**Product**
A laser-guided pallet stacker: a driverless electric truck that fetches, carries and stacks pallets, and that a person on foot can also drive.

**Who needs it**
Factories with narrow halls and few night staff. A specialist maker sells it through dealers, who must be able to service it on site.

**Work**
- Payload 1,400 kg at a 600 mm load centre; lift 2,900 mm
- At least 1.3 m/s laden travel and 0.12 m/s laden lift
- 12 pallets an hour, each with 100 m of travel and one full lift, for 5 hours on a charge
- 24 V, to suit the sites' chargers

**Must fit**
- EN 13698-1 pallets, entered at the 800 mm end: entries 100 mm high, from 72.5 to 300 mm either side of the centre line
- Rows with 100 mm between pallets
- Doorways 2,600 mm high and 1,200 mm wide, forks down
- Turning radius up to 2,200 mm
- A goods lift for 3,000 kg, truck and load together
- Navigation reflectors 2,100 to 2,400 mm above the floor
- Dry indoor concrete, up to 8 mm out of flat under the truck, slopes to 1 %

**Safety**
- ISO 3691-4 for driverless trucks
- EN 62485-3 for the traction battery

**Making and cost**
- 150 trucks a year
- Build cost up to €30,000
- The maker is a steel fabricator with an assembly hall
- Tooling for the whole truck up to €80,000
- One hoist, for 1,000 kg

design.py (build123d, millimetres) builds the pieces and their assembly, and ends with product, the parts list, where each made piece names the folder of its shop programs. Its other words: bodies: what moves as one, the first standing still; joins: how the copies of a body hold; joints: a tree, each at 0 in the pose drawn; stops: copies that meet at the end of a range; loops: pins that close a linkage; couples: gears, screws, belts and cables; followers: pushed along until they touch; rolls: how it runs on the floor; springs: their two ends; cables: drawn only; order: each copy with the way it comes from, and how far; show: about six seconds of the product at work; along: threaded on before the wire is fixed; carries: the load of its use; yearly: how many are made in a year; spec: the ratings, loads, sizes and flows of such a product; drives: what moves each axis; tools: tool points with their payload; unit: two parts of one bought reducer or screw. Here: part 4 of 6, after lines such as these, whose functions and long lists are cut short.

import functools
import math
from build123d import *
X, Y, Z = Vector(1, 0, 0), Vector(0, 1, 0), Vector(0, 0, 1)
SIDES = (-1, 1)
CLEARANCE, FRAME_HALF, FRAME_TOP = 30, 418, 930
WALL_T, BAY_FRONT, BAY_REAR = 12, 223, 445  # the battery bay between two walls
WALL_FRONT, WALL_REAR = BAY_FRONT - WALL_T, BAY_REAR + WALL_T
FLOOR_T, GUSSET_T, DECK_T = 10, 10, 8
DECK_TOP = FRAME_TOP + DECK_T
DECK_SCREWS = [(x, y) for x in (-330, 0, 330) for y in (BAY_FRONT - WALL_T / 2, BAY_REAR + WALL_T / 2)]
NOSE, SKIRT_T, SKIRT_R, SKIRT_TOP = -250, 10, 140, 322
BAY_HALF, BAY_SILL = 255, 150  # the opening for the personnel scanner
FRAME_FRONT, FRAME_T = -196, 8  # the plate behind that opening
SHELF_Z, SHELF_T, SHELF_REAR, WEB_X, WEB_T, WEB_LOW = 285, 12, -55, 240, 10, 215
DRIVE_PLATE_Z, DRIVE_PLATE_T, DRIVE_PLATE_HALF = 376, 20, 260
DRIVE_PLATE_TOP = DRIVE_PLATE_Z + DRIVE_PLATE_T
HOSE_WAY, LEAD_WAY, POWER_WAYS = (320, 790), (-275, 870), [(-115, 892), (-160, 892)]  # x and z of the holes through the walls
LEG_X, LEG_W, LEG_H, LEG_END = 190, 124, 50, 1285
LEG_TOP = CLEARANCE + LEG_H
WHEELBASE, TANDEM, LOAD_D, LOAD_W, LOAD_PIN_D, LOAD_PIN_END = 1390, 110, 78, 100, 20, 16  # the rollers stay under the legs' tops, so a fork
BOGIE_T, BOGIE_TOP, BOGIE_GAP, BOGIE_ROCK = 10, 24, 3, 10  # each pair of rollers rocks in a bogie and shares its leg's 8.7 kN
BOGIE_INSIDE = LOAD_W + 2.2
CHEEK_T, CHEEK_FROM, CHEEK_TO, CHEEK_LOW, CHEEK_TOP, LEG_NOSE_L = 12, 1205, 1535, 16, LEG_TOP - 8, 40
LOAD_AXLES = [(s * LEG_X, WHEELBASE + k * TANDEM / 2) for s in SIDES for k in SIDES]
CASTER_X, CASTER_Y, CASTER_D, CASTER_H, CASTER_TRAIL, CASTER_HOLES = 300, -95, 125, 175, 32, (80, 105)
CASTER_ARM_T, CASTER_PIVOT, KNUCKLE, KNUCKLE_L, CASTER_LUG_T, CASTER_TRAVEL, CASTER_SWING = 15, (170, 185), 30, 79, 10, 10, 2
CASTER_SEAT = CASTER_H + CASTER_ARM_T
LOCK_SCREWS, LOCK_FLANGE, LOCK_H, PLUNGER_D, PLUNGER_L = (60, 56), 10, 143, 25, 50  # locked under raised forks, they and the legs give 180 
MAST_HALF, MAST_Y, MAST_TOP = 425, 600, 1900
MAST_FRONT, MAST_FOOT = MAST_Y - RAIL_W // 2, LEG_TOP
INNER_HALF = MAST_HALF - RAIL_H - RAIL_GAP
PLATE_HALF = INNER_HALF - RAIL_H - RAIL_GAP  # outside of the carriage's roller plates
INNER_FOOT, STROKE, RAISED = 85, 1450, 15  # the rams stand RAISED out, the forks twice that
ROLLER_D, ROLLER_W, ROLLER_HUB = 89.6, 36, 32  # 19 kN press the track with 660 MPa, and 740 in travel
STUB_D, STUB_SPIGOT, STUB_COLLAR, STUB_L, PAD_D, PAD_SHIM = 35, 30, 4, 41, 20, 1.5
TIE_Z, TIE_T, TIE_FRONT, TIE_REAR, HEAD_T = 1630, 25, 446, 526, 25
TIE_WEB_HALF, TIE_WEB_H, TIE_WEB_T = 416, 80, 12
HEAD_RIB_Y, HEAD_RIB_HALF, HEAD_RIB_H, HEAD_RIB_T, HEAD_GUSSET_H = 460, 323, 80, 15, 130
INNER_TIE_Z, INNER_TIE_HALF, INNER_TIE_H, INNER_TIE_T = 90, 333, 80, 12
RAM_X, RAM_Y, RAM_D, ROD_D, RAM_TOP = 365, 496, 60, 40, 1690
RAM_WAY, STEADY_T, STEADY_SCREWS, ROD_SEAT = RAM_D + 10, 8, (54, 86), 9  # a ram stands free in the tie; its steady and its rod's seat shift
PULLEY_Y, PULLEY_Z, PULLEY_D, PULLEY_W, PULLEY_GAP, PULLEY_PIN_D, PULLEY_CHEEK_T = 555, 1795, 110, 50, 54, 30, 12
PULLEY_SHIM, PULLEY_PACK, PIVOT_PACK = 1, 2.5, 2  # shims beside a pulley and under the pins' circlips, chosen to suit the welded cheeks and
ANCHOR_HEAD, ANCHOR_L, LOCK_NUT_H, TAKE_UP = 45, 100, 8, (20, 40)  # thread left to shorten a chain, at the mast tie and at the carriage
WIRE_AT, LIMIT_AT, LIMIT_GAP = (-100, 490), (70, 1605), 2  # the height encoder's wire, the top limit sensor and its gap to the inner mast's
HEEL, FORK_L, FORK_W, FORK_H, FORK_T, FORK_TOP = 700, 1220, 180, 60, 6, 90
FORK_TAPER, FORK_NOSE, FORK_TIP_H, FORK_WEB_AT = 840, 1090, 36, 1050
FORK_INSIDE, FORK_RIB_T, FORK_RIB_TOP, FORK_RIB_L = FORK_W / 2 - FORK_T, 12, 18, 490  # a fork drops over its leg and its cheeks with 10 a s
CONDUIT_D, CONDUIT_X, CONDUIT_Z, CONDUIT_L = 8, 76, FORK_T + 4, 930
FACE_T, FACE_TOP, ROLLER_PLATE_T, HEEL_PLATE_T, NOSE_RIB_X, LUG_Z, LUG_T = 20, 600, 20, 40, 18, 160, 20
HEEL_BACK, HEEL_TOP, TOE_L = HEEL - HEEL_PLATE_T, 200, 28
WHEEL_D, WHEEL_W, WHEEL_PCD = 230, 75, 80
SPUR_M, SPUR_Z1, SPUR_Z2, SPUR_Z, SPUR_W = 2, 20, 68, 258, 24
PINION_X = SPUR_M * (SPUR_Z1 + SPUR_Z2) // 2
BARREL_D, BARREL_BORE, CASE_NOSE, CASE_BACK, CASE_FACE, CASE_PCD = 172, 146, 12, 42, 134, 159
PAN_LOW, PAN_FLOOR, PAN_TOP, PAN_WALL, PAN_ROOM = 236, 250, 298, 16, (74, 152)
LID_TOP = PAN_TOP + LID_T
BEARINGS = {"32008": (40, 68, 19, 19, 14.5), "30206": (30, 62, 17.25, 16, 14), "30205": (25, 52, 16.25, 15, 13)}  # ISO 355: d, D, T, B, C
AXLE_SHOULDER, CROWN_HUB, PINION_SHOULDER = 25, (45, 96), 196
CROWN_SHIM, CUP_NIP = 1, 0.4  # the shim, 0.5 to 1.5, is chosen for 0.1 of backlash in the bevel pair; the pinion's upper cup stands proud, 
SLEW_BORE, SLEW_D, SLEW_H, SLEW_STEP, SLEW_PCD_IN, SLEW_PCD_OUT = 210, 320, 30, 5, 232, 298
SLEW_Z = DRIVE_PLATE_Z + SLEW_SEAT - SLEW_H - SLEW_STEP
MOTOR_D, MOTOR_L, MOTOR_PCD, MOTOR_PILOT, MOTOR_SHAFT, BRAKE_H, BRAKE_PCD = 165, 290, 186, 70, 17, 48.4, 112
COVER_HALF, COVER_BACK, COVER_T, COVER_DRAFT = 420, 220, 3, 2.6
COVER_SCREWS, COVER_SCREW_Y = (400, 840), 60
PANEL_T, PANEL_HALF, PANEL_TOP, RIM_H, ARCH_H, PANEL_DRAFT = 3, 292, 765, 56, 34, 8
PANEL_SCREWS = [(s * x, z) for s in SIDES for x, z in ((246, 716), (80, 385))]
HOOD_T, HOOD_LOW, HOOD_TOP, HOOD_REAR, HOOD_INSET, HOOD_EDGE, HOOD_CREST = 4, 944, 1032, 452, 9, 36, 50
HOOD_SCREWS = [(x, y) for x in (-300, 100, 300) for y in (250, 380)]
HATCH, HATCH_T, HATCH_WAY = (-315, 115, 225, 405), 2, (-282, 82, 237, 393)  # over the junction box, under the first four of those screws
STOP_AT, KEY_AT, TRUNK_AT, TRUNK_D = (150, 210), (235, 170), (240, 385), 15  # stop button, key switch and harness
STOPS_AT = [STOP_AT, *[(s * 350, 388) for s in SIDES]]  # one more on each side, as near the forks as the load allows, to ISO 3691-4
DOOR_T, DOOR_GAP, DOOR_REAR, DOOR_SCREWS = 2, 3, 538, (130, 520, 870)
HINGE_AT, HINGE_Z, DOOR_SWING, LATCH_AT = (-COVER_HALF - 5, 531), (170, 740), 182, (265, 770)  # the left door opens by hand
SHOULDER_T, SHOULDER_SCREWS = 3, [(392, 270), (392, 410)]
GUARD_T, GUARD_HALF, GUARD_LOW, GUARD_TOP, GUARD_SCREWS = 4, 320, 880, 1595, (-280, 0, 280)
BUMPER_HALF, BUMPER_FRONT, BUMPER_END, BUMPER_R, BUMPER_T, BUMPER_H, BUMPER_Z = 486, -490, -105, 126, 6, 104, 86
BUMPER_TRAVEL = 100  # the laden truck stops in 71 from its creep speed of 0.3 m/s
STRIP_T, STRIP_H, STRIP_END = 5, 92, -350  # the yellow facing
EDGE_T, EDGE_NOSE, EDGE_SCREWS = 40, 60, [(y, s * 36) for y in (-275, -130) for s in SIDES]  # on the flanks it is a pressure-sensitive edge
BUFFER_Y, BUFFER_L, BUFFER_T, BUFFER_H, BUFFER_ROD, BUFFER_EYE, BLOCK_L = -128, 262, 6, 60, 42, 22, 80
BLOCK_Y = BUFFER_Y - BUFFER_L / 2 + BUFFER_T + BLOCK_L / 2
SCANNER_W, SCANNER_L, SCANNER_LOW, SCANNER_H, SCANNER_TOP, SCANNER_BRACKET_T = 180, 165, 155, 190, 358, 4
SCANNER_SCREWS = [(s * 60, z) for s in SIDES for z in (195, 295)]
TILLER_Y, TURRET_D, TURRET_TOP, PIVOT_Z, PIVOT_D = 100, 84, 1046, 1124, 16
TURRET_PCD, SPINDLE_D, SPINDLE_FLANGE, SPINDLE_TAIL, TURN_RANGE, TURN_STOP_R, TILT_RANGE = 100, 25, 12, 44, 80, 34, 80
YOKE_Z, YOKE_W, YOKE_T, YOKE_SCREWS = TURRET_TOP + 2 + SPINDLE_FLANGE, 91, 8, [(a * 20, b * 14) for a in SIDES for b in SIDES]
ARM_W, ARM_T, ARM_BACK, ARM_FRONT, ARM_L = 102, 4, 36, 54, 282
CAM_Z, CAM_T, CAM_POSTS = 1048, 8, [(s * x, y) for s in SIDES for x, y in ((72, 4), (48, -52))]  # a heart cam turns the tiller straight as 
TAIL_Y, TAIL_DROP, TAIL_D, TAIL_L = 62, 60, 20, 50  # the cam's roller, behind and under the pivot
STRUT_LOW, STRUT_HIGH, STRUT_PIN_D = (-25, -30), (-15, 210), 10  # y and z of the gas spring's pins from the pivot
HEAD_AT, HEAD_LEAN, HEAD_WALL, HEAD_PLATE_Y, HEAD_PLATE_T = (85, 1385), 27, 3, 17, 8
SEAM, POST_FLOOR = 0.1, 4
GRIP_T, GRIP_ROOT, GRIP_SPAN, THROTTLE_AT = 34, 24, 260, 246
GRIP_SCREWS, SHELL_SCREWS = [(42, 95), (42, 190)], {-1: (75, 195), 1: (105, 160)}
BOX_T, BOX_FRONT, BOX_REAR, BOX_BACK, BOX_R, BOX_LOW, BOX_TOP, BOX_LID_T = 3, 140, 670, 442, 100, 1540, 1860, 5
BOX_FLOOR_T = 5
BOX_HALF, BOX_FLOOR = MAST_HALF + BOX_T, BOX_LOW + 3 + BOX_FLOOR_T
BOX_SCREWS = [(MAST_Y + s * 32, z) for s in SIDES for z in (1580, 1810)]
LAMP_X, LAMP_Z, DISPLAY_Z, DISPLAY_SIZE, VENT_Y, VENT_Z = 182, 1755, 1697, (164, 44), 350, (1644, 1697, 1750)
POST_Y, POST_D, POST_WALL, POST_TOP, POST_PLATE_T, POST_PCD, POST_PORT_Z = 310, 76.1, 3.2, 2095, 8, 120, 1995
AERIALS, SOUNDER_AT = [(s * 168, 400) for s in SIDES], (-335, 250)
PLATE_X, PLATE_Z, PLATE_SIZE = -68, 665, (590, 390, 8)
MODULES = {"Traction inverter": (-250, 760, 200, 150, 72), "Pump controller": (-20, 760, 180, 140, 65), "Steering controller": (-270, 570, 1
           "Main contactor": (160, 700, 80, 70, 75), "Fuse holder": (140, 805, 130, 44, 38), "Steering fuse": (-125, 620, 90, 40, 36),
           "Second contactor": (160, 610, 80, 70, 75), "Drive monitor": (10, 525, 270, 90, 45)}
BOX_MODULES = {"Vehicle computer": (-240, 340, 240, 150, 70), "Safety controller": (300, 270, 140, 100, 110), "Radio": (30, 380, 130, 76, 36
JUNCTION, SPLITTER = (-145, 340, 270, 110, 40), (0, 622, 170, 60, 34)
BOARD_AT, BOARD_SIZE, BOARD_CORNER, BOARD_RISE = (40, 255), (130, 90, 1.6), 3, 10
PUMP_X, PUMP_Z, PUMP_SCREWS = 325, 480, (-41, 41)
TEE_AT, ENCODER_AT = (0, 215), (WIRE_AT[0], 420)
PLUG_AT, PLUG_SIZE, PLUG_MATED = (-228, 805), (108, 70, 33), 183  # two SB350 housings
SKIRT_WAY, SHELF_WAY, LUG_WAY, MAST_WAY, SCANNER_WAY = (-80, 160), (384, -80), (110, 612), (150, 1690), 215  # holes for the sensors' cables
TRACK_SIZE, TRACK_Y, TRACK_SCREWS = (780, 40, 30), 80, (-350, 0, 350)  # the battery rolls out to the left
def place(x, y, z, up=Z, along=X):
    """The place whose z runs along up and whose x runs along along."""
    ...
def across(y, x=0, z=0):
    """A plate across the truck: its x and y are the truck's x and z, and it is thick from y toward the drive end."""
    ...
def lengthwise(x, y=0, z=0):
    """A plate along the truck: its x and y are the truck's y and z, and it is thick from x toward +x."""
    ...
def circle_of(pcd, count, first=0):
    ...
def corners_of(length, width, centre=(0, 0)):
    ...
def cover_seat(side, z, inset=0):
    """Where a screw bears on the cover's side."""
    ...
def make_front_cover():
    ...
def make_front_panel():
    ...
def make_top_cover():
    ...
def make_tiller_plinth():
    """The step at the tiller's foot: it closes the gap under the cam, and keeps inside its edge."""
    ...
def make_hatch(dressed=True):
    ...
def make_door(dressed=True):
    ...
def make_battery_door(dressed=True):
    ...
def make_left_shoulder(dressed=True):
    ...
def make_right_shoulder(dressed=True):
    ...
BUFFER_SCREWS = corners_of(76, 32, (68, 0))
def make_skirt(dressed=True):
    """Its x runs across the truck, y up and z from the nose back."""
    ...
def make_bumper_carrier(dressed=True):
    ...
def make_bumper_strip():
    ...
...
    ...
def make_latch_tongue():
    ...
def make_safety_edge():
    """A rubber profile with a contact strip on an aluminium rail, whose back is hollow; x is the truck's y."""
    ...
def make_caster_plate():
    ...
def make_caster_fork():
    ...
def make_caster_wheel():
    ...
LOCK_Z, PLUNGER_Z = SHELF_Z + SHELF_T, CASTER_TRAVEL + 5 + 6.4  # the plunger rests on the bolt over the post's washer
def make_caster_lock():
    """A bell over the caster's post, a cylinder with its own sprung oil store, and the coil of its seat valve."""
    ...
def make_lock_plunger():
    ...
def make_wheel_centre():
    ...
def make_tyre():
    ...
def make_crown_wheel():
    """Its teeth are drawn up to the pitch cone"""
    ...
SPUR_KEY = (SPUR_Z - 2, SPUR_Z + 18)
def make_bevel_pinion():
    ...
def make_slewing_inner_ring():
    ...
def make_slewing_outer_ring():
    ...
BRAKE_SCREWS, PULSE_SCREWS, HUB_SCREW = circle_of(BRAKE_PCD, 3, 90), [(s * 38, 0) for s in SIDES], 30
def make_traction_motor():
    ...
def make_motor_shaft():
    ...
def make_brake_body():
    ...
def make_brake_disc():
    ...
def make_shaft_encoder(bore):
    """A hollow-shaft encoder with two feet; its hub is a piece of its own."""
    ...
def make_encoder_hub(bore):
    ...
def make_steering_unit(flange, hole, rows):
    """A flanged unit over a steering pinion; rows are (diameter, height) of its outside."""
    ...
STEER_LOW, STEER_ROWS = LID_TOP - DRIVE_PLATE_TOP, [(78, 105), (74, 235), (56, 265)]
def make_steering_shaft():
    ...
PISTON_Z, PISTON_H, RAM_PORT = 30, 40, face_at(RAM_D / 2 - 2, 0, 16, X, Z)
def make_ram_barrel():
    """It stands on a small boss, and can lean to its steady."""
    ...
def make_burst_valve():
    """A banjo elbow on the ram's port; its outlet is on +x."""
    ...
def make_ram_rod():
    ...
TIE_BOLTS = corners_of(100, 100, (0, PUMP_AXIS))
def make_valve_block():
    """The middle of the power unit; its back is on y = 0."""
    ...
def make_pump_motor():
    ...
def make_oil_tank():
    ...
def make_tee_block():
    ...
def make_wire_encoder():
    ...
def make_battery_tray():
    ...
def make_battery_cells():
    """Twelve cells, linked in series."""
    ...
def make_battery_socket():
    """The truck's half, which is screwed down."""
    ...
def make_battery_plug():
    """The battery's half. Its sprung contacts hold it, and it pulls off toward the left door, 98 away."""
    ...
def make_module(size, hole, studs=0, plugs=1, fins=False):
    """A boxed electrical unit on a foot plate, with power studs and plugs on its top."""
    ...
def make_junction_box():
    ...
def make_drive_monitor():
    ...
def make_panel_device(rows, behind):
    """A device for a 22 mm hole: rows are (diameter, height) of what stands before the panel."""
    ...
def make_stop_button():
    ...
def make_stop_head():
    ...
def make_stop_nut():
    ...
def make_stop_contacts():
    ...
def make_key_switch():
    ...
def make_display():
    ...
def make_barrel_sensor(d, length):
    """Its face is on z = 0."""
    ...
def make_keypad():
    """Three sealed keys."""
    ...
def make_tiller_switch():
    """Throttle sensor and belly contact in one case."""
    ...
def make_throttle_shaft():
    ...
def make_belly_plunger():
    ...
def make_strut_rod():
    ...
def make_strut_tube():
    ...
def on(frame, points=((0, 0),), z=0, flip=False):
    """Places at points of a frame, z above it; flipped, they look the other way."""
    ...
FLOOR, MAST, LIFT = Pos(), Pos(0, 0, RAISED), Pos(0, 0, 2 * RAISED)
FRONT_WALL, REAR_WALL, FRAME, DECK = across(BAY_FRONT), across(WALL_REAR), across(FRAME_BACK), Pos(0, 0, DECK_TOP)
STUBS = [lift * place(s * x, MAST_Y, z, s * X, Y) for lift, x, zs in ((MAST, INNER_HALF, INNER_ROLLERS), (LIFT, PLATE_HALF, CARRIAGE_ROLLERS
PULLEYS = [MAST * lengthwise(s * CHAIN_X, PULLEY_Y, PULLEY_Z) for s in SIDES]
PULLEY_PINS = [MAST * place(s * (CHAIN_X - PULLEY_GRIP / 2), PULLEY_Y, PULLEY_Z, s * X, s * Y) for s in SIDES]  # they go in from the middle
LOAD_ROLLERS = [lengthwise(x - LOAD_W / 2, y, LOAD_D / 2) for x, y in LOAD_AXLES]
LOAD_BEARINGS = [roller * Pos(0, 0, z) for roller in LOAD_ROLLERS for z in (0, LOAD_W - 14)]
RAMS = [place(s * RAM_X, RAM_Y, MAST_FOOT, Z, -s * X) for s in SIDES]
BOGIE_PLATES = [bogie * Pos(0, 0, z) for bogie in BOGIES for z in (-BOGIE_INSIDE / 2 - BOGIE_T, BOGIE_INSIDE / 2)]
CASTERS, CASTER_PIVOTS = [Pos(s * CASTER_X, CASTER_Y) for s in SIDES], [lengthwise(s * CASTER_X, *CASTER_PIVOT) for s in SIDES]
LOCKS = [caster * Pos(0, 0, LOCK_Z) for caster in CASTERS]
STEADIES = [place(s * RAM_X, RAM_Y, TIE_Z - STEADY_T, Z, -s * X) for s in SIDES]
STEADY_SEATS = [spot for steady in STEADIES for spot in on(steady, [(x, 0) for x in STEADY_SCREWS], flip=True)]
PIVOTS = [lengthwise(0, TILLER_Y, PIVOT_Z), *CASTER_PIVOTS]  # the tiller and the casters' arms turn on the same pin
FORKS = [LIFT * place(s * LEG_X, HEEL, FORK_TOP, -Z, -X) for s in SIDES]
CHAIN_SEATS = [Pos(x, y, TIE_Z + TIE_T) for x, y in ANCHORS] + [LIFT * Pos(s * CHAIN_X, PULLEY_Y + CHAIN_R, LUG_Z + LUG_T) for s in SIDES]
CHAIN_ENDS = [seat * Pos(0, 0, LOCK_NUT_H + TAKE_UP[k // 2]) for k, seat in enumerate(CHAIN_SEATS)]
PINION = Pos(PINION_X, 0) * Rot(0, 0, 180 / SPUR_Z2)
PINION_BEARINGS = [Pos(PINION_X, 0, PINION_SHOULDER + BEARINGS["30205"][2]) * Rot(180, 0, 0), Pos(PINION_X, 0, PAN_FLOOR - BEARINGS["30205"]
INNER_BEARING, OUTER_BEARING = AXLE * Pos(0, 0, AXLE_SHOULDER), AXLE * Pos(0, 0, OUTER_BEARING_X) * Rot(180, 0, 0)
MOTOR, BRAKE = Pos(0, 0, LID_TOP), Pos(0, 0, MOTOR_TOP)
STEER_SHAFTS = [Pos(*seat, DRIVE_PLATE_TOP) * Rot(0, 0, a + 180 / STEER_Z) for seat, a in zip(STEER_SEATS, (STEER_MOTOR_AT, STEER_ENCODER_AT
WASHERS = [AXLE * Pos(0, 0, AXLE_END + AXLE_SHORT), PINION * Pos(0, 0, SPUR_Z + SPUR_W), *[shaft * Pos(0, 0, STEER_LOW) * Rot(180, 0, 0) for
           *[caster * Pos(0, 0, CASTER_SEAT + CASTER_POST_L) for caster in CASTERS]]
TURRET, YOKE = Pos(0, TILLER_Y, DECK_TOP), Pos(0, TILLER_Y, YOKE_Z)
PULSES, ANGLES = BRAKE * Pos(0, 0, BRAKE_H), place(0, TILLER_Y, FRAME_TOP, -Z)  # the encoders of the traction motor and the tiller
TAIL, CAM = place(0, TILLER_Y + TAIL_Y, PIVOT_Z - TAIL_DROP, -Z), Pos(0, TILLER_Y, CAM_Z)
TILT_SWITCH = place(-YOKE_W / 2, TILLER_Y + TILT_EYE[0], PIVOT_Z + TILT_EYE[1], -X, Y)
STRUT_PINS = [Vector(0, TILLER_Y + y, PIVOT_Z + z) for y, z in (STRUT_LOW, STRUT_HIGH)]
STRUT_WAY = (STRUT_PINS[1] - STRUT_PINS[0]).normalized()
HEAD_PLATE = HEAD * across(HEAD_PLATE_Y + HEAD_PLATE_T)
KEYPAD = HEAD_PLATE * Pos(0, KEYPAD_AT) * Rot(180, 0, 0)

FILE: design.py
HINGES, LATCH = [Pos(*HINGE_AT, z) for z in HINGE_Z], place(-COVER_HALF, *LATCH_AT, -X, -Y)
EDGES = [place(s * BUMPER_HALF, 0, BUMPER_Z, s * X, Y) for s in SIDES]
BUFFERS = [place(s * FRAME_HALF, BUFFER_Y, BUMPER_Z, s * X, Y) for s in SIDES]
SWIVELS = [place(s * (FRAME_HALF + BUFFER_ROD), BLOCK_Y, BUMPER_Z + k * BLOCK_HALF, k * Z, -s * k * Y) for s in SIDES for k in SIDES]
BUFFER_RODS = [buffer * place(-BUFFER_L / 2, 0, BUFFER_ROD, X, Y) for buffer in BUFFERS]
CONTROLLERS, BOX, LID, BOX_FACE = across(WALL_FRONT - PLATE_SIZE[2]), Pos(0, 0, BOX_FLOOR), Pos(0, 0, BOX_TOP), across(BOX_FRONT)
BOARD, POST, HOOD = Pos(*BOARD_AT, BOX_FLOOR + BOARD_RISE), Pos(0, POST_Y, POST_TOP), Pos(0, 0, HOOD_TOP)
PUMP = Pos(PUMP_X, WALL_FRONT, PUMP_Z)
BATTERY = Pos(0, BATTERY_Y, BATTERY_Z)
PLUG, UNION = place(PLUG_AT[0], BAY_FRONT, PLUG_AT[1], Y), across(WALL_FRONT, *HOSE_WAY)
BEHIND = place(0, WALL_REAR, 0, Y, -X)  # the rear wall's face toward the mast; its x runs against the truck's
HOOD_POST_L = HOOD_TOP - HOOD_T - DECK_TOP
WASHER = (6.4, 12, 1.6)  # ISO 7089, under each screw that bears on a plastic cover
COVER_SEATS, PANEL_SEATS = [cover_seat(s, z).location for s in SIDES for z in COVER_SCREWS], on(across(FRAME_FRONT), PANEL_SCREWS, PANEL_T)
HOOD_SEATS = on(HOOD, HOOD_SCREWS[:4], HATCH_T) + on(HOOD, HOOD_SCREWS[4:])
BUTTONS = on(BOX_FACE, [(s * LAMP_X, DISPLAY_Z) for s in SIDES])  # reset and start
GUARD_SEATS = [place(x, WALL_REAR + GUARD_T, z, Y) for z in (GUARD_LOW + 20, GUARD_TOP - 20) for x in GUARD_SCREWS]
GRIP_SEATS = on(HEAD_PLATE, [(s * x, z) for s in SIDES for x, z in GRIP_SCREWS], HEAD_PLATE_T + GRIP_T)


def module(name, **words):
    size = {**MODULES, **BOX_MODULES}[name]
    return (CONTROLLERS if name in MODULES else BOX) * Pos(*size[:2]) * make_module(size, 5.5 if name in MODULES else 4.5, **words)


def over_washers(seats):
    return [seat * Pos(0, 0, WASHER[2]) for seat in seats]


def at(places, piece):
    return [spot * piece for spot in places]


if __name__ == "__main__":
    assembly = Compound(children=[
        FRONT_WALL * make_front_wall(),  # Front wall-1
        REAR_WALL * make_rear_wall(),  # Rear wall-1

        Pos(0, 0, LEG_TOP) * make_battery_floor(),  # Battery floor-1
        Pos(0, 0, CLEARANCE) * make_left_leg(),  # Left leg-1
        Pos(0, 0, CLEARANCE) * make_right_leg(),  # Right leg-1
        *at([lengthwise(s * LEG_X - LEG_W / 2, CHEEK_TO - LEG_NOSE_L / 2, CLEARANCE + LEG_H / 2) for s in SIDES], make_leg_nose()),  # Leg nose
        *at([lengthwise(s * LEG_X + x) for s in SIDES for x in (-LEG_W / 2 - CHEEK_T, LEG_W / 2)], make_roller_cheek()),  # Roller cheek
        *at([Pos(s * LEG_X, WHEELBASE, BOGIE_STOP_Z) for s in SIDES], make_bogie_stop()),  # Bogie stop
        Pos(13.8 - COVER_HALF, BAY_FRONT, LATCH_AT[1] + 3) * make_latch_strike(),  # Latch strike-1
        *at([lengthwise(x) for x in (-FRAME_HALF, FRAME_HALF - GUSSET_T)], make_mast_gusset()),  # Mast gusset
        *at([place(s * MAST_HALF, MAST_Y, MAST_FOOT, Z, s * Y) for s in SIDES], make_outer_rail()),  # Outer rail
        Pos(0, 0, TIE_Z) * make_mast_tie(),  # Mast tie-1
        across(TIE_FRONT + TIE_WEB_T, z=TIE_Z + TIE_T) * make_tie_web(),  # Tie web-1
        *at([lengthwise(x, z=TIE_Z + TIE_T) for x in (-TIE_WEB_HALF, TIE_WEB_HALF - TIE_WEB_T)], make_tie_gusset()),  # Tie gusset
        across(INNER_TIE_Y - 8, *LIMIT_AT) * make_limit_lug(),  # Limit lug-1
        place(0, NOSE, 0, Y, -X) * make_skirt(),  # Skirt-1
        *at([place(0, 0, SHELF_Z + SHELF_T, -Z, -X), Pos(0, 0, SHELF_Z)], make_caster_shelf()),  # Caster shelf
        *at([lengthwise(x) for x in (-WEB_X - WEB_T, WEB_X)], make_drive_web()),  # Drive web
        Pos(0, 0, DRIVE_PLATE_Z) * make_drive_plate(),  # Drive plate-1
        FRAME * make_front_frame(),  # Front frame-1
        Pos(0, NOSE + SKIRT_T, BAY_SILL - 15) * make_bay_liner(),  # Bay liner-1
        *at([place(0, WALL_FRONT, z, -Y, s * X) for s in SIDES for z in COVER_SCREWS], make_cover_bracket()),  # Cover bracket
        *at([pivot * Pos(0, 0, z) for pivot in CASTER_PIVOTS for z in (-ARM_W / 2, ARM_W / 2 - CASTER_LUG_T)], make_caster_lug()),  # Caster lug

        *at(LOAD_ROLLERS, make_load_roller()),  # Load roller
        *at(LOAD_BEARINGS, ball_bearing_ring(20, 47, 14, True)),  # Load bearing outer ring
        *at(LOAD_BEARINGS, ball_bearing_ring(20, 47, 14, False)),  # Load bearing inner ring
        *at([roller * Pos(0, 0, z) for roller in LOAD_ROLLERS for z in (-1, LOAD_W)], ring(20.1, 28, 1)),  # Load roller shim
        *at([lengthwise(x - BOGIE_INSIDE / 2 - BOGIE_T, y, LOAD_D / 2) for x, y in LOAD_AXLES], make_load_roller_pin()),  # Load roller pin
        *at(BOGIE_PLATES, make_bogie_plate()),  # Bogie plate
        *at(BOGIE_PLATES, ring(LOAD_PIN_D + 0.04, LOAD_PIN_D + 3, BOGIE_T)),  # Bogie bush
        *at([place(s * (LEG_X + BOGIE_PIN_L / 2), WHEELBASE, LOAD_D / 2, -s * X, Z) for s in SIDES], make_bogie_pin()),  # Bogie pin
        *at([Pos(s * (LEG_X + (LEG_W + CHEEK_T) / 2), WHEELBASE, LOAD_D / 2 + 20) for s in SIDES], spring_pin()),  # Spring pin
        *at([caster * Pos(0, 0, CASTER_H) for caster in CASTERS], make_caster_arm()),  # Caster arm
        *at([pivot * Pos(0, 0, -KNUCKLE_L / 2) for pivot in CASTER_PIVOTS], make_caster_knuckle()),  # Caster knuckle
        *at([caster * Pos(0, 0, CASTER_SEAT) for caster in CASTERS], make_caster_post()),  # Caster post
        *at([spot for caster in CASTERS for spot in on(caster, z=CASTER_H, flip=True)], flat_screw(8, 30)),  # Caster post screw
        *at([caster * Pos(0, 0, CASTER_SEAT) for caster in CASTERS], make_caster_spring()),  # Caster spring
        *at(CASTERS, make_caster_plate()),  # Caster plate
        *at(CASTERS, make_caster_fork()),  # Caster fork
        *at([caster * lengthwise(0, CASTER_TRAIL, CASTER_D / 2) for caster in CASTERS], make_caster_wheel()),  # Caster wheel
        *at([spot for caster in CASTERS for spot in on(caster, corners_of(*CASTER_HOLES), CASTER_H - 8, True)], hex_bolt(10, 20)),  # Caster bolt
        *at(LOCKS, make_caster_lock()),  # Caster lock
        *at([lock * Pos(0, 0, PLUNGER_Z) for lock in LOCKS], make_lock_plunger()),  # Lock plunger
        *at([spot for lock in LOCKS for spot in on(lock, corners_of(*LOCK_SCREWS), LOCK_FLANGE)], cap_screw(8, 20)),  # Lock screw

        FLOOR * make_gear_case(),  # Gear case-1
        AXLE * Pos(0, 0, CASE_NOSE + 1) * shaft_seal(),  # Shaft seal-1
        INNER_BEARING * taper_cup("32008"),  # Wheel bearing cup-1
        INNER_BEARING * taper_cone("32008"),  # Wheel bearing cone-1
        AXLE * make_wheel_shaft(),  # Wheel shaft-1
        AXLE * Pos(0, 0, AXLE_KEY[0]) * key(40, 12, 8, 5, 40),  # Crown key-1
        AXLE * Pos(0, 0, CROWN_HUB[0] - CROWN_SHIM) * ring(40.1, 50, CROWN_SHIM),  # Crown shim-1
        AXLE * make_crown_wheel(),  # Crown wheel-1
        OUTER_BEARING * taper_cone("30206"),  # Cover bearing cone-1
        OUTER_BEARING * taper_cup("30206"),  # Cover bearing cup-1
        *at(WASHERS, make_end_washer()),  # End washer
        *at([washer * Pos(0, 0, 5) for washer in WASHERS], hex_bolt(10, 20)),  # End bolt
        AXLE * make_side_cover(),  # Side cover-1
        AXLE * Pos(0, 0, CASE_FACE - 8) * o_ring(),  # Cover seal-1
        *at(on(AXLE, CASE_SCREWS, CASE_FACE + 10), cap_screw(6, 25)),  # Side cover screw
        *at(PLUG_SEATS := [AXLE * Pos(0, -DRAIN_R, CASE_FACE + 10), FILLER.location], ring(14.2, 18, 1.5)),  # Sealing ring
        *at([seat * Pos(0, 0, 1.5) for seat in PLUG_SEATS], oil_plug()),  # Oil plug
        AXLE * Pos(0, 0, OUTER_BEARING_X) * ring(50, 61.8, BEARING_SHIM),  # Bearing shim-1
        AXLE * make_wheel_centre(),  # Wheel centre-1
        AXLE * make_tyre(),  # Tyre-1
        *at(on(AXLE, circle_of(WHEEL_PCD, 5), -22, True), hex_bolt(12, 30)),  # Wheel bolt
        PINION * make_bevel_pinion(),  # Bevel pinion-1
        *at(PINION_BEARINGS, taper_cup("30205")),  # Pinion bearing cup
        *at(PINION_BEARINGS, taper_cone("30205")),  # Pinion bearing cone
        Pos(PINION_X, 0, PINION_SEAT + BEARINGS["30205"][4]) * make_bearing_spacer(),  # Bearing spacer-1
        PINION * Pos(0, 0, CONE_SPACER_Z) * make_cone_spacer(),  # Cone spacer-1
        PINION * Pos(0, 0, PINION_SHOULDER - PINION_SHIM) * ring(25.1, 35, PINION_SHIM),  # Pinion shim-1
        Pos(PINION_X, 0, PAN_FLOOR) * make_bearing_retainer(),  # Bearing retainer-1
        *at(on(Pos(PINION_X, 0), RETAINER_SCREWS, PAN_FLOOR + 4), button_screw(5, 12)),  # Retainer screw
        PINION * Pos(0, 0, SPUR_KEY[0]) * key(25, 8, 7, 4, 20),  # Spur key-1
        PINION * Pos(0, 0, SPUR_Z) * make_spur_wheel(),  # Spur wheel-1
        *at(on(FLOOR, CASE_DOWELS, PAN_TOP - 10), ring(0, 8, 24)),  # Case dowel
        Pos(0, 0, PAN_TOP) * make_case_lid(),  # Case lid-1
        Pos(0, 0, PAN_TOP) * BREATHER.location * breather(),  # Breather-1
        Pos(*RING_DOWELS[0], LID_TOP - RING_DOWEL_IN) * ring(0, 8, RING_DOWEL_L),  # Ring dowel-1
        Pos(*RING_DOWELS[1], LID_TOP - RING_DOWEL_IN) * diamond_pin(),  # Diamond pin-1
        *at(on(FLOOR, LID_SCREWS_CASE, LID_TOP - 9), cap_screw(8, 25)),  # Case screw
        MOTOR * make_ring_gear(),  # Ring gear-1
        Pos(0, 0, SLEW_Z) * make_slewing_inner_ring(),  # Slewing inner ring-1
        Pos(0, 0, SLEW_Z) * make_slewing_outer_ring(),  # Slewing outer ring-1
        *at(on(FLOOR, RING_SCREWS, SLEW_Z + SLEW_H), cap_screw(8, 70)),  # Ring screw
        *at(on(FLOOR, SLEW_SCREWS, DRIVE_PLATE_TOP), cap_screw(10, 40)),  # Slewing screw
        MOTOR * make_traction_motor(),  # Traction motor-1
        MOTOR * make_motor_shaft(),  # Motor shaft-1
        *at(on(MOTOR, MOTOR_SCREWS, 14), cap_screw(8, 30)),  # Motor screw
        Pos(0, 0, SPUR_Z + 3) * key(MOTOR_SHAFT, 5, 5, 3, 20),  # Motor key-1
        Pos(0, 0, SPUR_Z) * make_motor_pinion(),  # Motor pinion-1
        Pos(0, 0, SPUR_Z - 1) * circlip(MOTOR_SHAFT),  # Motor circlip-1
        BRAKE * Pos(0, 0, 3) * key(20, 6, 6, 3.5, 14),  # Brake key-1
        BRAKE * make_brake_disc(),  # Brake disc-1
        BRAKE * make_brake_body(),  # Brake body-1
        *at(on(BRAKE, BRAKE_SCREWS, BRAKE_H), cap_screw(6, 60)),  # Brake screw
        PULSES * make_shaft_encoder(20),  # Motor encoder-1
        PULSES * make_encoder_hub(20),  # Motor encoder hub-1
        *at([encoder * place(bore / 2 + 4, 0, HUB_SCREW, X, Y) for encoder, bore in ((PULSES, 20), (ANGLES, SPINDLE_D))], set_screw()),  # Hub screw
        *at(on(PULSES, PULSE_SCREWS, 3) + on(ANGLES, ANGLE_SCREWS, 3), cap_screw(4, 10)),  # Encoder screw
        Pos(*STEER_SEATS[0], DRIVE_PLATE_TOP) * make_steering_unit(STEER_FLANGE, 9, STEER_ROWS),  # Steering motor-1
        STEER_SHAFTS[0] * make_steering_shaft(),  # Steering motor shaft-1
        Pos(*STEER_SEATS[1], DRIVE_PLATE_TOP) * make_steering_unit(ENCODER_FLANGE, 6.6, [(58, 70)]),  # Steering encoder-1
        STEER_SHAFTS[1] * make_steering_shaft(),  # Steering encoder shaft-1
        *at(on(FLOOR, STEER_SCREWS, DRIVE_PLATE_TOP + 10), cap_screw(8, 25)),  # Steering motor screw
        *at(on(FLOOR, SENSOR_SCREWS, DRIVE_PLATE_TOP + 10), cap_screw(6, 20)),  # Steering encoder screw
        *at([shaft * Pos(0, 0, STEER_LOW + 4) for shaft in STEER_SHAFTS], key(22, 6, 6, 3.5, 20)),  # Steering key
        *at([shaft * Pos(0, 0, STEER_LOW) for shaft in STEER_SHAFTS], make_steering_pinion()),  # Steering pinion

        *at([MAST * place(s * INNER_HALF, MAST_Y, INNER_FOOT, Z, s * Y) for s in SIDES], make_inner_rail()),  # Inner rail
        MAST * across(MAST_FRONT, z=INNER_TIE_Z) * make_inner_tie(),  # Inner tie-1
        MAST * Pos(0, 0, MAST_TOP - HEAD_T) * make_mast_head(),  # Mast head-1
        MAST * across(HEAD_RIB_Y + HEAD_RIB_T, z=MAST_TOP - HEAD_T) * make_head_rib(),  # Head rib-1
        *at([MAST * lengthwise(x, z=MAST_TOP - HEAD_T) for x in (-HEAD_RIB_HALF - HEAD_RIB_T, HEAD_RIB_HALF)], make_head_gusset()),  # Head gusset
        *at([pulley * Pos(0, 0, z) for pulley in PULLEYS for z in (-PULLEY_GRIP / 2, PULLEY_GAP / 2)], make_pulley_cheek()),  # Pulley cheek
        *at(PULLEYS, make_pulley()),  # Pulley
        *at([pulley * Pos(0, 0, -PULLEY_BEARING[2] / 2) for pulley in PULLEYS], ball_bearing_ring(*PULLEY_BEARING, True)),  # Pulley bearing outer ring
        *at([pulley * Pos(0, 0, -PULLEY_BEARING[2] / 2) for pulley in PULLEYS], ball_bearing_ring(*PULLEY_BEARING, False)),  # Pulley bearing inner ring
        *at([pulley * Pos(0, 0, PULLEY_BEARING[2] / 2 + 0.05) for pulley in PULLEYS], bore_circlip()),  # Bore circlip
        *at([spot for pulley in PULLEYS for s in SIDES for spot in on(pulley, z=s * PULLEY_BEARING[2] / 2, flip=s < 0)], make_pulley_spacer()),  # Pulley spacer
        *at([spot for pulley in PULLEYS for s in SIDES for spot in on(pulley, z=s * (PULLEY_GAP / 2 - 0.1), flip=s > 0)], ring(30.1, 42, PULLEY_SHIM)),  # Pulley shim
        *at(PULLEY_PINS, make_pulley_pin()),  # Pulley pin
        *at([spot for pin in PULLEY_PINS for spot in on(pin, [KEEPER_AT], -5, True)], cap_screw(5, 16)),  # Keeper screw
        *at([pin * Pos(0, 0, PULLEY_GRIP) for pin in PULLEY_PINS], ring(30.1, 42, PULLEY_PACK)),  # Pulley washer
        *at([pin * Pos(0, 0, PULLEY_GRIP + PULLEY_PACK + 0.25) for pin in PULLEY_PINS], circlip(PULLEY_PIN_D)),  # Pulley circlip
        *at(STUBS, make_roller_stub()),  # Roller stub
        *at([stub * Pos(0, 0, STUB_COLLAR) for stub in STUBS], ball_bearing_ring(STUB_D, ROLLER_D, ROLLER_HUB, False)),  # Mast roller inner ring
        *at([stub * Pos(0, 0, STUB_COLLAR + 1) for stub in STUBS], ball_bearing_ring(STUB_D, ROLLER_D, ROLLER_W, True)),  # Mast roller
        *at([stub * Pos(0, 0, STUB_COLLAR + ROLLER_HUB + 0.05) for stub in STUBS], circlip(STUB_D)),  # Roller circlip
        *at([stub * Pos(0, 0, STUB_L - 8) for stub in STUBS], ring(13.1, 19, PAD_SHIM)),  # Pad shim
        *at([stub * Pos(0, 0, STUB_L - 8 + PAD_SHIM) for stub in STUBS], make_thrust_pad()),  # Thrust pad
        *at(RAMS, make_ram_barrel()),  # Ram barrel
        *at([ram * RAM_PORT.location for ram in RAMS], make_burst_valve()),  # Burst valve
        *at([MAST * Pos(s * RAM_X, RAM_Y, MAST_FOOT + PISTON_Z) for s in SIDES], make_ram_rod()),  # Ram rod
        *at(on(FLOOR, [(s * RAM_X, RAM_Y) for s in SIDES], CLEARANCE, True), flat_screw(12, 70)),  # Ram foot screw
        *at(STEADIES, make_ram_steady()),  # Ram steady
        *at(STEADY_SEATS, ring(8.4, 23, 4)),  # Steady washer
        *at([seat * Pos(0, 0, 4) for seat in STEADY_SEATS], cap_screw(8, 25)),  # Steady screw
        *at(on(MAST, [(s * RAM_X, RAM_Y) for s in SIDES], MAST_TOP - HEAD_T - ROD_SEAT), spherical_washers()),  # Rod seat
        *at(on(MAST, [(s * RAM_X, RAM_Y) for s in SIDES], MAST_TOP), ring(13, 35, 5)),  # Ram head washer
        *at(on(MAST, [(s * RAM_X, RAM_Y) for s in SIDES], MAST_TOP + 5), hex_bolt(12, 60)),  # Ram head bolt
        *at(CHAIN_ENDS, make_chain_anchor()),  # Chain anchor
        *at([seat * Pos(0, 0, -t - 14.8 * k) for k in (1, 2) for seat, t in zip(CHAIN_SEATS, (TIE_T, TIE_T, LUG_T, LUG_T))], nut(16, 24, 14.8)),  # Anchor nut
        *at(CHAIN_SEATS, nut(16, 24, LOCK_NUT_H)),  # Anchor lock nut
        *at([end * lengthwise(-ANCHOR_W / 2, 0, CHAIN_PIN_Z) for end in CHAIN_ENDS], make_chain_pin()),  # Chain pin
        *at([end * lengthwise(ANCHOR_W / 2 + 1.6, 0, CHAIN_PIN_Z) for end in CHAIN_ENDS], make_split_pin()),  # Split pin

        LIFT * across(HEEL) * make_carriage_face(),  # Carriage face-1
        *at([LIFT * lengthwise(x) for x in (-PLATE_HALF, PLATE_HALF - ROLLER_PLATE_T)], make_roller_plate()),  # Roller plate
        LIFT * across(HEEL) * make_heel_plate(),  # Heel plate-1
        LIFT * Pos(0, 0, LUG_Z) * make_chain_lug(),  # Chain lug-1
        *at([LIFT * lengthwise(x) for x in (ROLLER_PLATE_T - PLATE_HALF, PLATE_HALF - ROLLER_PLATE_T - STOP_T)], make_carriage_stop()),  # Carriage stop
        *at([LIFT * place(s * (PLATE_HALF - ROLLER_PLATE_T - STOP_T), y, z, -s * X, Y) for s in SIDES for y, z in STOP_SCREWS], cap_screw(10, 30)),  # Stop screw
        *at(FORKS, make_fork()),  # Fork
        *at([fork * lengthwise(x) for fork in FORKS for x in (-FORK_INSIDE, FORK_INSIDE - FORK_RIB_T)], make_fork_rib()),  # Fork rib
        *at([fork * place(s * CONDUIT_X, 0, CONDUIT_Z, Y) for s, fork in zip(SIDES, FORKS)], make_fork_conduit()),  # Fork conduit
        *at([fork * across(FORK_WEB_AT + 10) for fork in FORKS], make_fork_web()),  # Fork web
        *at([fork * lengthwise(x) for fork in FORKS for x in (-NOSE_RIB_X - FORK_RIB_T, NOSE_RIB_X)], make_nose_rib()),  # Nose rib
        *at([*[fork * place(0, FORK_WEB_AT + 22, 23, Y) for fork in FORKS], LIFT * place(0, HEEL - 1, 105, Y)], make_barrel_sensor(18, 45)),  # Photocell
        *at([*[fork * across(FORK_WEB_AT, 0, 23) for fork in FORKS], LIFT * across(HEEL_BACK, 0, 105)], nut(18, 24, 4)),  # Photocell nut
        LIFT * Pos(*SPLITTER[:2], LUG_Z + LUG_T) * make_module(SPLITTER, 4.5, plugs=4),  # Sensor splitter-1
        place(LIMIT_AT[0], INNER_TIE_Y - LIMIT_GAP, LIMIT_AT[1], Y) * make_barrel_sensor(12, 35),  # Proximity switch-1
        *at([across(INNER_TIE_Y - 18, *LIMIT_AT), *[buffer * place(-BUFFER_L / 2, 0, BUFFER_EYE, -X, Y) for buffer in BUFFERS]], nut(12, 17, 4)),  # Switch nut

        PUMP * make_valve_block(),  # Valve block-1
        PUMP * make_pump_motor(),  # Pump motor-1
        PUMP * make_oil_tank(),  # Oil tank-1
        *at(on(PUMP, TIE_BOLTS, 45), cap_screw(6, 90)),  # Tie bolt
        *at(on(FRONT_WALL, [(PUMP_X + x, PUMP_Z) for x in PUMP_SCREWS], flip=True), flat_screw(10, 30)),  # Power unit screw
        UNION * bulkhead_union(),  # Hose union-1
        UNION * Pos(0, 0, -WALL_T - 6) * nut(18, 24, 6),  # Union nut-1
        BEHIND * Pos(-TEE_AT[0], TEE_AT[1]) * make_tee_block(),  # Tee block-1
        *at(on(REAR_WALL, TEE_SCREWS, -40, True), cap_screw(6, 50)),  # Tee screw
        BEHIND * Pos(-ENCODER_AT[0], ENCODER_AT[1]) * make_wire_encoder(),  # Height encoder-1
        *at(on(REAR_WALL, ENCODER_SCREWS, -4, True), cap_screw(6, 16)),  # Height encoder screw
        across(WALL_FRONT) * make_controller_plate(),  # Controller plate-1
        *at(on(CONTROLLERS, PLATE_SCREWS), cap_screw(8, 20)),  # Plate screw
        module("Traction inverter", studs=5, fins=True),  # Traction inverter-1
        module("Pump controller", studs=3, fins=True),  # Pump controller-1
        module("Steering controller", studs=4, plugs=2),  # Steering controller-1
        module("Main contactor", studs=2),  # Main contactor-1
        module("Second contactor", studs=2),  # Main contactor-2
        CONTROLLERS * Pos(*MODULES["Drive monitor"][:2]) * make_drive_monitor(),  # Drive monitor-1
        module("Fuse holder", studs=2),  # Fuse holder-1
        module("Steering fuse", studs=2, plugs=0),  # Steering fuse-1
        *at(on(CONTROLLERS, [foot for size in MODULES.values() for foot in feet_of(size)], 4), cap_screw(5, 10)),  # Controller screw
        *at(on(FLOOR, TRACKS, BAY_FLOOR), make_roller_track()),  # Roller track

        *at(on(FLOOR, [(x, y) for x in TRACK_SCREWS for _, y in TRACKS], BAY_FLOOR + 3), button_screw(6, 12)),  # Track screw
        BATTERY * make_battery_tray(),  # Battery tray-1
        BATTERY * make_battery_cells(),  # Battery cells-1
        *at([Pos(s * CHOCK_X, BATTERY_Y, BAY_FLOOR) for s in SIDES], make_battery_chock()),  # Battery chock
        *at(on(FLOOR, corners_of(2 * CHOCK_X, CHOCK_PITCH, (0, BATTERY_Y)), BAY_FLOOR + CHOCK_H), cap_screw(8, 60)),  # Chock screw
        PLUG * make_battery_socket(),  # Battery socket-1
        PLUG * make_battery_plug(),  # Battery plug-1
        *at(on(FRONT_WALL, PLUG_SCREWS, -PLUG_SIZE[2], True), cap_screw(6, 40)),  # Plug screw
        *at(on(across(WALL_FRONT), POWER_WAYS), grommet(WALL_T, 20, 12)),  # Power grommet
        *at([across(y, *LEAD_WAY) for y in (WALL_FRONT, BAY_REAR)], grommet(WALL_T)),  # Wall grommet

        Pos(0, 0, FRAME_TOP) * make_deck(),  # Deck-1
        *at(on(DECK, DECK_SCREWS), button_screw(6, 20)),  # Deck screw
        DECK * Pos(*JUNCTION[:2]) * make_junction_box(),  # Junction box-1
        *at(on(DECK, feet_of(JUNCTION), 4) + on(LIFT, feet_of(SPLITTER), LUG_Z + LUG_T + 4), cap_screw(4, 10)),  # Junction screw
        TURRET * make_turret(),  # Turret-1
        *at(on(TURRET, TURRET_SCREWS, 10), cap_screw(8, 20)),  # Turret screw
        *at(on(TURRET) + on(TURRET, z=TURRET_H - 15), ball_bearing_ring(SPINDLE_D, 52, 15, True)),  # Turret bearing outer ring
        *at(on(TURRET) + on(TURRET, z=TURRET_H - 15), ball_bearing_ring(SPINDLE_D, 52, 15, False)),  # Turret bearing inner ring
        TURRET * Pos(0, 0, 15) * make_spindle_spacer(),  # Spindle spacer-1
        TURRET * make_spindle(),  # Spindle-1
        TURRET * Pos(0, 0, -1.25) * circlip(SPINDLE_D),  # Spindle circlip-1
        YOKE * Pos(0, TURN_STOP_R, -20) * ring(0, 8, 20),  # Turn stop pin-1
        *at(on(TURRET, CAM_POSTS), standoff(8, 13, CAM_Z - DECK_TOP, 8)),  # Cam post
        HOOD * Pos(0, TILLER_Y) * make_tiller_plinth(),  # Tiller plinth-1
        CAM * make_centring_cam(),  # Centring cam-1
        *at(on(CAM, CAM_POSTS, CAM_T), button_screw(8, 16)),  # Cam screw
        ANGLES * make_shaft_encoder(SPINDLE_D),  # Tiller sensor-1
        ANGLES * make_encoder_hub(SPINDLE_D),  # Tiller sensor hub-1
        YOKE * make_yoke(),  # Yoke-1
        *at(on(YOKE, YOKE_SCREWS, YOKE_T), cap_screw(6, 20)),  # Yoke screw
        TILT_SWITCH * make_barrel_sensor(8, 22),  # Tilt switch-1
        TILT_SWITCH * Pos(0, 0, -YOKE_T - 4) * nut(8, 13, 4),  # Tilt switch nut-1
        *at([spot for pivot, width in zip(PIVOTS, (YOKE_W, KNUCKLE_L, KNUCKLE_L)) for s in SIDES for spot in on(pivot, z=s * width / 2, flip=s < 0)], flanged_bush()),  # Pivot bush
        *at([pivot * Pos(0, 0, -ARM_W / 2) for pivot in PIVOTS], make_pivot_pin()),  # Pivot pin
        *at([pivot * Pos(0, 0, ARM_W / 2) for pivot in PIVOTS], ring(16.1, 22, PIVOT_PACK)),  # Pivot shim
        *at([pivot * Pos(0, 0, ARM_W / 2 + PIVOT_PACK + 0.25) for pivot in PIVOTS], circlip(PIVOT_D)),  # Pivot circlip
        ARM * make_tiller_arm(),  # Tiller arm-1
        ARM * Pos(0, 0, ARM_FRONT - 3) * make_arm_cover(),  # Arm cover-1
        Pos(TAIL.position) * make_roller_lug(),  # Roller lug-1
        TAIL * shoulder_screw(12, TAIL_L, 10, 16),  # Roller screw-1
        TAIL * Pos(0, 0, 0.45) * make_cam_roller(),  # Cam roller-1
        *at(STRUT_SEATS := [lengthwise(-STRUT_GRIP / 2 - 0.1, pin.Y, pin.Z) for pin in STRUT_PINS], make_strut_pin()),  # Strut pin
        *at([seat * Pos(0, 0, z) for seat in STRUT_SEATS for z in (0, STRUT_GRIP - 0.8)], ring(10.1, 16, 1)),  # Strut shim
        *at([seat * Pos(0, 0, STRUT_GRIP + 0.25) for seat in STRUT_SEATS], circlip(STRUT_PIN_D)),  # Strut circlip
        *at([place(s * 4.2, STRUT_PINS[0].Y, STRUT_PINS[0].Z, s * X, Y) for s in SIDES], make_short_strut_spacer()),  # Short strut spacer
        *at([place(s * 4.2, STRUT_PINS[1].Y, STRUT_PINS[1].Z, s * X, Y) for s in SIDES], make_long_strut_spacer()),  # Long strut spacer
        place(*STRUT_PINS[0], STRUT_WAY) * make_strut_rod(),  # Gas spring rod-1
        place(*STRUT_PINS[0], STRUT_WAY) * make_strut_tube(),  # Gas spring tube-1
        HEAD_PLATE * make_head_plate(),  # Head plate-1
        *at(GRIPS := [HEAD * place(0, 0, 0, -s * Y, s * X) for s in SIDES], make_left_grip_shell()),  # Left grip shell
        *at(GRIPS, make_right_grip_shell()),  # Right grip shell
        *at(GRIP_SEATS, ring(*WASHER)),  # Grip washer
        *at(over_washers(GRIP_SEATS), button_screw(6, 45)),  # Grip screw
        HEAD * make_tiller_switch(),  # Tiller switch-1
        HEAD * make_throttle_shaft(),  # Throttle shaft-1
        HEAD * make_belly_plunger(),  # Belly plunger-1
        *at(on(HEAD_PLATE, SWITCH_SCREWS, flip=True), cap_screw(5, 16)),  # Switch screw
        KEYPAD * make_keypad(),  # Keypad-1
        *at(on(KEYPAD, KEYPAD_SCREWS, -HEAD_PLATE_T, True), cap_screw(4, 16)),  # Keypad screw
        HEAD * make_front_head_shell(),  # Front head shell-1
        HEAD * make_rear_head_shell(),  # Rear head shell-1
        *at([spot for s in SIDES for spot in on(HEAD_PLATE, [(0, z) for z in SHELL_SCREWS[s]], -POST_FLOOR if s > 0 else HEAD_PLATE_T + POST_FLOOR, s > 0)], cap_screw(5, 10)),  # Shell screw
        *at([HEAD * place(s * WING_X, 0, THROTTLE_AT, s * X, -Y) for s in SIDES], make_throttle_wing()),  # Throttle wing
        *at([HEAD * end.offset(HEAD_WALL).location for end in THROTTLE_ENDS], button_screw(4, 10)),  # Wing screw
        HEAD * make_belly_cap(),  # Belly cap-1
        *at(on(HEAD, CAP_SCREWS, SWITCH_TOP + POST_FLOOR), cap_screw(4, 12)),  # Cap screw

        FLOOR * make_front_cover(),  # Front cover-1
        *at(COVER_SEATS, ring(*WASHER)),  # Cover washer
        *at(over_washers(COVER_SEATS), button_screw(6, 12)),  # Cover screw
        across(FRAME_FRONT) * make_front_panel(),  # Front panel-1
        *at(PANEL_SEATS, ring(*WASHER)),  # Panel washer
        *at(over_washers(PANEL_SEATS), button_screw(6, 12)),  # Panel screw
        lengthwise(FRAME_HALF) * make_door(),  # Door-1
        lengthwise(-COVER_HALF) * make_battery_door(),  # Battery door-1
        *at(HINGES, make_hinge_pin()),  # Hinge pin
        *at(HINGES, make_hinge_socket()),  # Hinge socket
        LATCH * make_latch_housing(),  # Latch housing-1
        LATCH * make_latch_knob(),  # Latch knob-1
        LATCH * make_latch_tongue(),  # Latch tongue-1
        *at(on(LATCH, z=-18, flip=True), button_screw(5, 8)),  # Latch screw
        *at([lengthwise(COVER_HALF, y, z) for _, y in DECK_SCREWS[:2] for z in DOOR_SCREWS], button_screw(6, 12)),  # Door screw
        place(-COVER_HALF, 0, DECK_TOP) * make_left_shoulder(),  # Left shoulder-1
        place(COVER_HALF, 0, DECK_TOP) * make_right_shoulder(),  # Right shoulder-1
        *at(on(DECK, [(s * x, y) for s in SIDES for x, y in SHOULDER_SCREWS], SHOULDER_T), button_screw(6, 10)),  # Shoulder screw
        *at(on(DECK, HOOD_SCREWS), standoff(6, 10, HOOD_POST_L, 8)),  # Cover post
        FLOOR * make_top_cover(),  # Top cover-1
        HOOD * make_hatch(),  # Hatch-1
        *at(HOOD_SEATS, ring(*WASHER)),  # Top cover washer
        *at(over_washers(HOOD_SEATS), button_screw(6, 16)),  # Top cover screw
        *at(on(HOOD, STOPS_AT), make_stop_button()),  # Stop button
        *at(on(HOOD, STOPS_AT, 2 - HOOD_T), make_stop_nut()),  # Stop button nut
        *at(on(HOOD, STOPS_AT), make_stop_contacts()),  # Stop button contacts
        *at(on(HOOD, STOPS_AT), make_stop_head()),  # Stop button head
        HOOD * Pos(*KEY_AT) * make_key_switch(),  # Key switch-1
        *at(GLANDS := on(HOOD, [TRUNK_AT]) + on(BOX, [TRUNK_AT], -BOX_FLOOR_T, True), cable_gland(25, TRUNK_D)),  # Cable gland
        *at([gland * Pos(0, 0, -t - 5) for gland, t in zip(GLANDS, (HOOD_T, BOX_FLOOR_T))], nut(25, 30, 5)),  # Gland nut
        across(WALL_REAR + GUARD_T) * make_guard(),  # Guard-1
        *at([place(x, BOX_BACK, GUARD_TOP - 20, Y) for x in GUARD_SCREWS], standoff(6, 10, WALL_REAR - BOX_BACK, 10)),  # Guard post
        *at(on(across(BOX_BACK), [(x, GUARD_TOP - 20) for x in GUARD_SCREWS], BOX_T), nut(6, 10, 5.2)),  # Guard nut
        *at(GUARD_SEATS, ring(*WASHER)),  # Guard washer
        *at(over_washers(GUARD_SEATS), button_screw(6, 12)),  # Guard screw

        across(FRAME_FRONT) * make_scanner_bracket(),  # Scanner bracket-1
        across(FRAME_FRONT - SCANNER_BRACKET_T, 0, SCANNER_WAY) * grommet(SCANNER_BRACKET_T),  # Scanner grommet-1
        Pos(0, FRAME_FRONT, SCANNER_TOP) * make_scanner_roof(),  # Scanner roof-1
        *at(on(across(FRAME_FRONT), SCANNER_SCREWS, SCANNER_BRACKET_T), button_screw(6, 12)),  # Scanner bracket screw
        SCANNER * make_personnel_scanner(),  # Personnel scanner-1
        *at([place(s * (SCANNER_W / 2 + SCANNER_BRACKET_T), ear.Y, ear.Z, s * X, Y) for s in SIDES for ear in SCANNER_EARS], button_screw(6, 12)),  # Scanner screw
        *at(BUFFERS, make_bumper_bracket()),  # Bumper bracket
        *at([spot for buffer in BUFFERS for spot in on(buffer, BUFFER_SCREWS, BUFFER_T)], button_screw(8, 16)),  # Bumper bracket screw
        *at([buffer * Pos(BLOCK_Y - BUFFER_Y, 0) for buffer in BUFFERS], make_bumper_block()),  # Bumper block
        *at([rod * Pos(0, 0, BUFFER_T + z) for rod in BUFFER_RODS for z in (0, BLOCK_L - BUSH_L)], ring(BUMPER_ROD_D + 0.06, BUMPER_ROD_D + 2, BUSH_L)),  # Bumper bush
        *at([buffer * place(BUFFER_L / 2 - BUFFER_T - BUMPER_TRAVEL, 0, BUFFER_EYE, -X, Y) for buffer in BUFFERS], ring(0, 8, STOP_PIN_L)),  # Bumper stop pin
        *at([rod * Pos(0, 0, BUFFER_T + BLOCK_L) for rod in BUFFER_RODS], make_bumper_spring()),  # Bumper spring
        *at(BUFFER_RODS, make_bumper_rod()),  # Bumper rod
        *at([rod * Pos(0, 0, z) for z in (-1.25, BUFFER_L + 0.25) for rod in BUFFER_RODS], circlip(BUMPER_ROD_D)),  # Bumper circlip
        *at([buffer * place(BUFFER_T - BUFFER_L / 2 - 0.5, 0, BUFFER_EYE, X, Y) for buffer in BUFFERS], make_barrel_sensor(12, 35)),  # Proximity switch
        place(0, BUMPER_FRONT, BUMPER_Z, Y, -X) * make_bumper_carrier(),  # Bumper carrier-1
        place(0, BUMPER_FRONT - STRIP_T, BUMPER_Z, Y, -X) * make_bumper_strip(),  # Bumper strip-1
        *at([swivel * Pos(0, 0, 0.5) for swivel in SWIVELS], make_bumper_lug()),  # Bumper lug
        *at(SWIVELS, shoulder_screw(SWIVEL_D, SWIVEL_L, 8, SWIVEL_THREAD)),  # Bumper screw
        *at(EDGES, make_safety_edge()),  # Safety edge
        *at([spot for edge in EDGES for spot in on(edge, EDGE_SCREWS, 4)], button_screw(5, 10)),  # Edge screw

        place(0, BOX_FRONT, 0, Y, -X) * make_box_shell(),  # Box shell-1
        BOX * Pos(0, 0, -BOX_FLOOR_T) * make_box_floor(),  # Box floor-1
        across(BOX_BACK) * make_box_back(),  # Box back-1
        *at(on(across(BOX_BACK), [LIMIT_AT, MAST_WAY], BOX_T), grommet(BOX_T)),  # Box grommet
        *at(LID_BARS, make_lid_bar()),  # Lid bar
        *at([place(s * BOX_HALF, y, z, s * X, Y) for s in SIDES for y, z in BOX_SCREWS], button_screw(8, 16)),  # Box screw
        module("Vehicle computer", plugs=5, fins=True),  # Vehicle computer-1
        module("Safety controller", plugs=3),  # Safety controller-1
        module("Radio", plugs=3),  # Radio-1
        module("Converter", plugs=2, fins=True),  # Converter-1
        *at(on(BOX, [foot for size in BOX_MODULES.values() for foot in feet_of(size)], 4), cap_screw(4, 8)),  # Module screw
        *at(on(BOARD, BOARD_HOLES, -BOARD_RISE), standoff(3, 5.5, BOARD_RISE, 5)),  # Board post
        BOARD * make_interface_board(),  # Interface board-1
        *at(on(BOARD, BOARD_HOLES, BOARD_SIZE[2]), cap_screw(3, 6)),  # Board screw
        *at(on(BOX_FACE, [(s * LAMP_X, LAMP_Z) for s in SIDES]), make_panel_device([(42, 0), (42, 6), (36, 14), (20, 19)], 45)),  # Lamp
        *at(BUTTONS, make_panel_device([(30, 0), (30, 8, 1), (22, 8), (22, 11, 1)], 45)),  # Push button
        BOX_FACE * Pos(0, DISPLAY_Z) * make_display(),  # Display-1
        *at(on(BOX_FACE * Pos(0, DISPLAY_Z), DISPLAY_SCREWS, 5), button_screw(4, 12)),  # Display screw
        *at(on(BOX_FACE * Pos(0, DISPLAY_Z), DISPLAY_SCREWS, -BOX_T, True), nut(4, 7, 3.2)),  # Display nut
        LID * Pos(0, 0, -BOX_LID_T) * make_box_lid(),  # Box lid-1
        *at(on(LID, LID_SCREWS), button_screw(6, 12)),  # Lid screw
        LID * Pos(*SOUNDER_AT) * make_panel_device([(80, 0), (80, 10), (66, 22), (36, 28)], 30),  # Sounder-1
        *at(on(HOOD, [KEY_AT], -HOOD_T, True) + on(BOX_FACE, [(s * LAMP_X, LAMP_Z) for s in SIDES], -BOX_T, True) + on(LID, [SOUNDER_AT], -BOX_LID_T, True), nut(22, 27, 5)),  # Panel nut
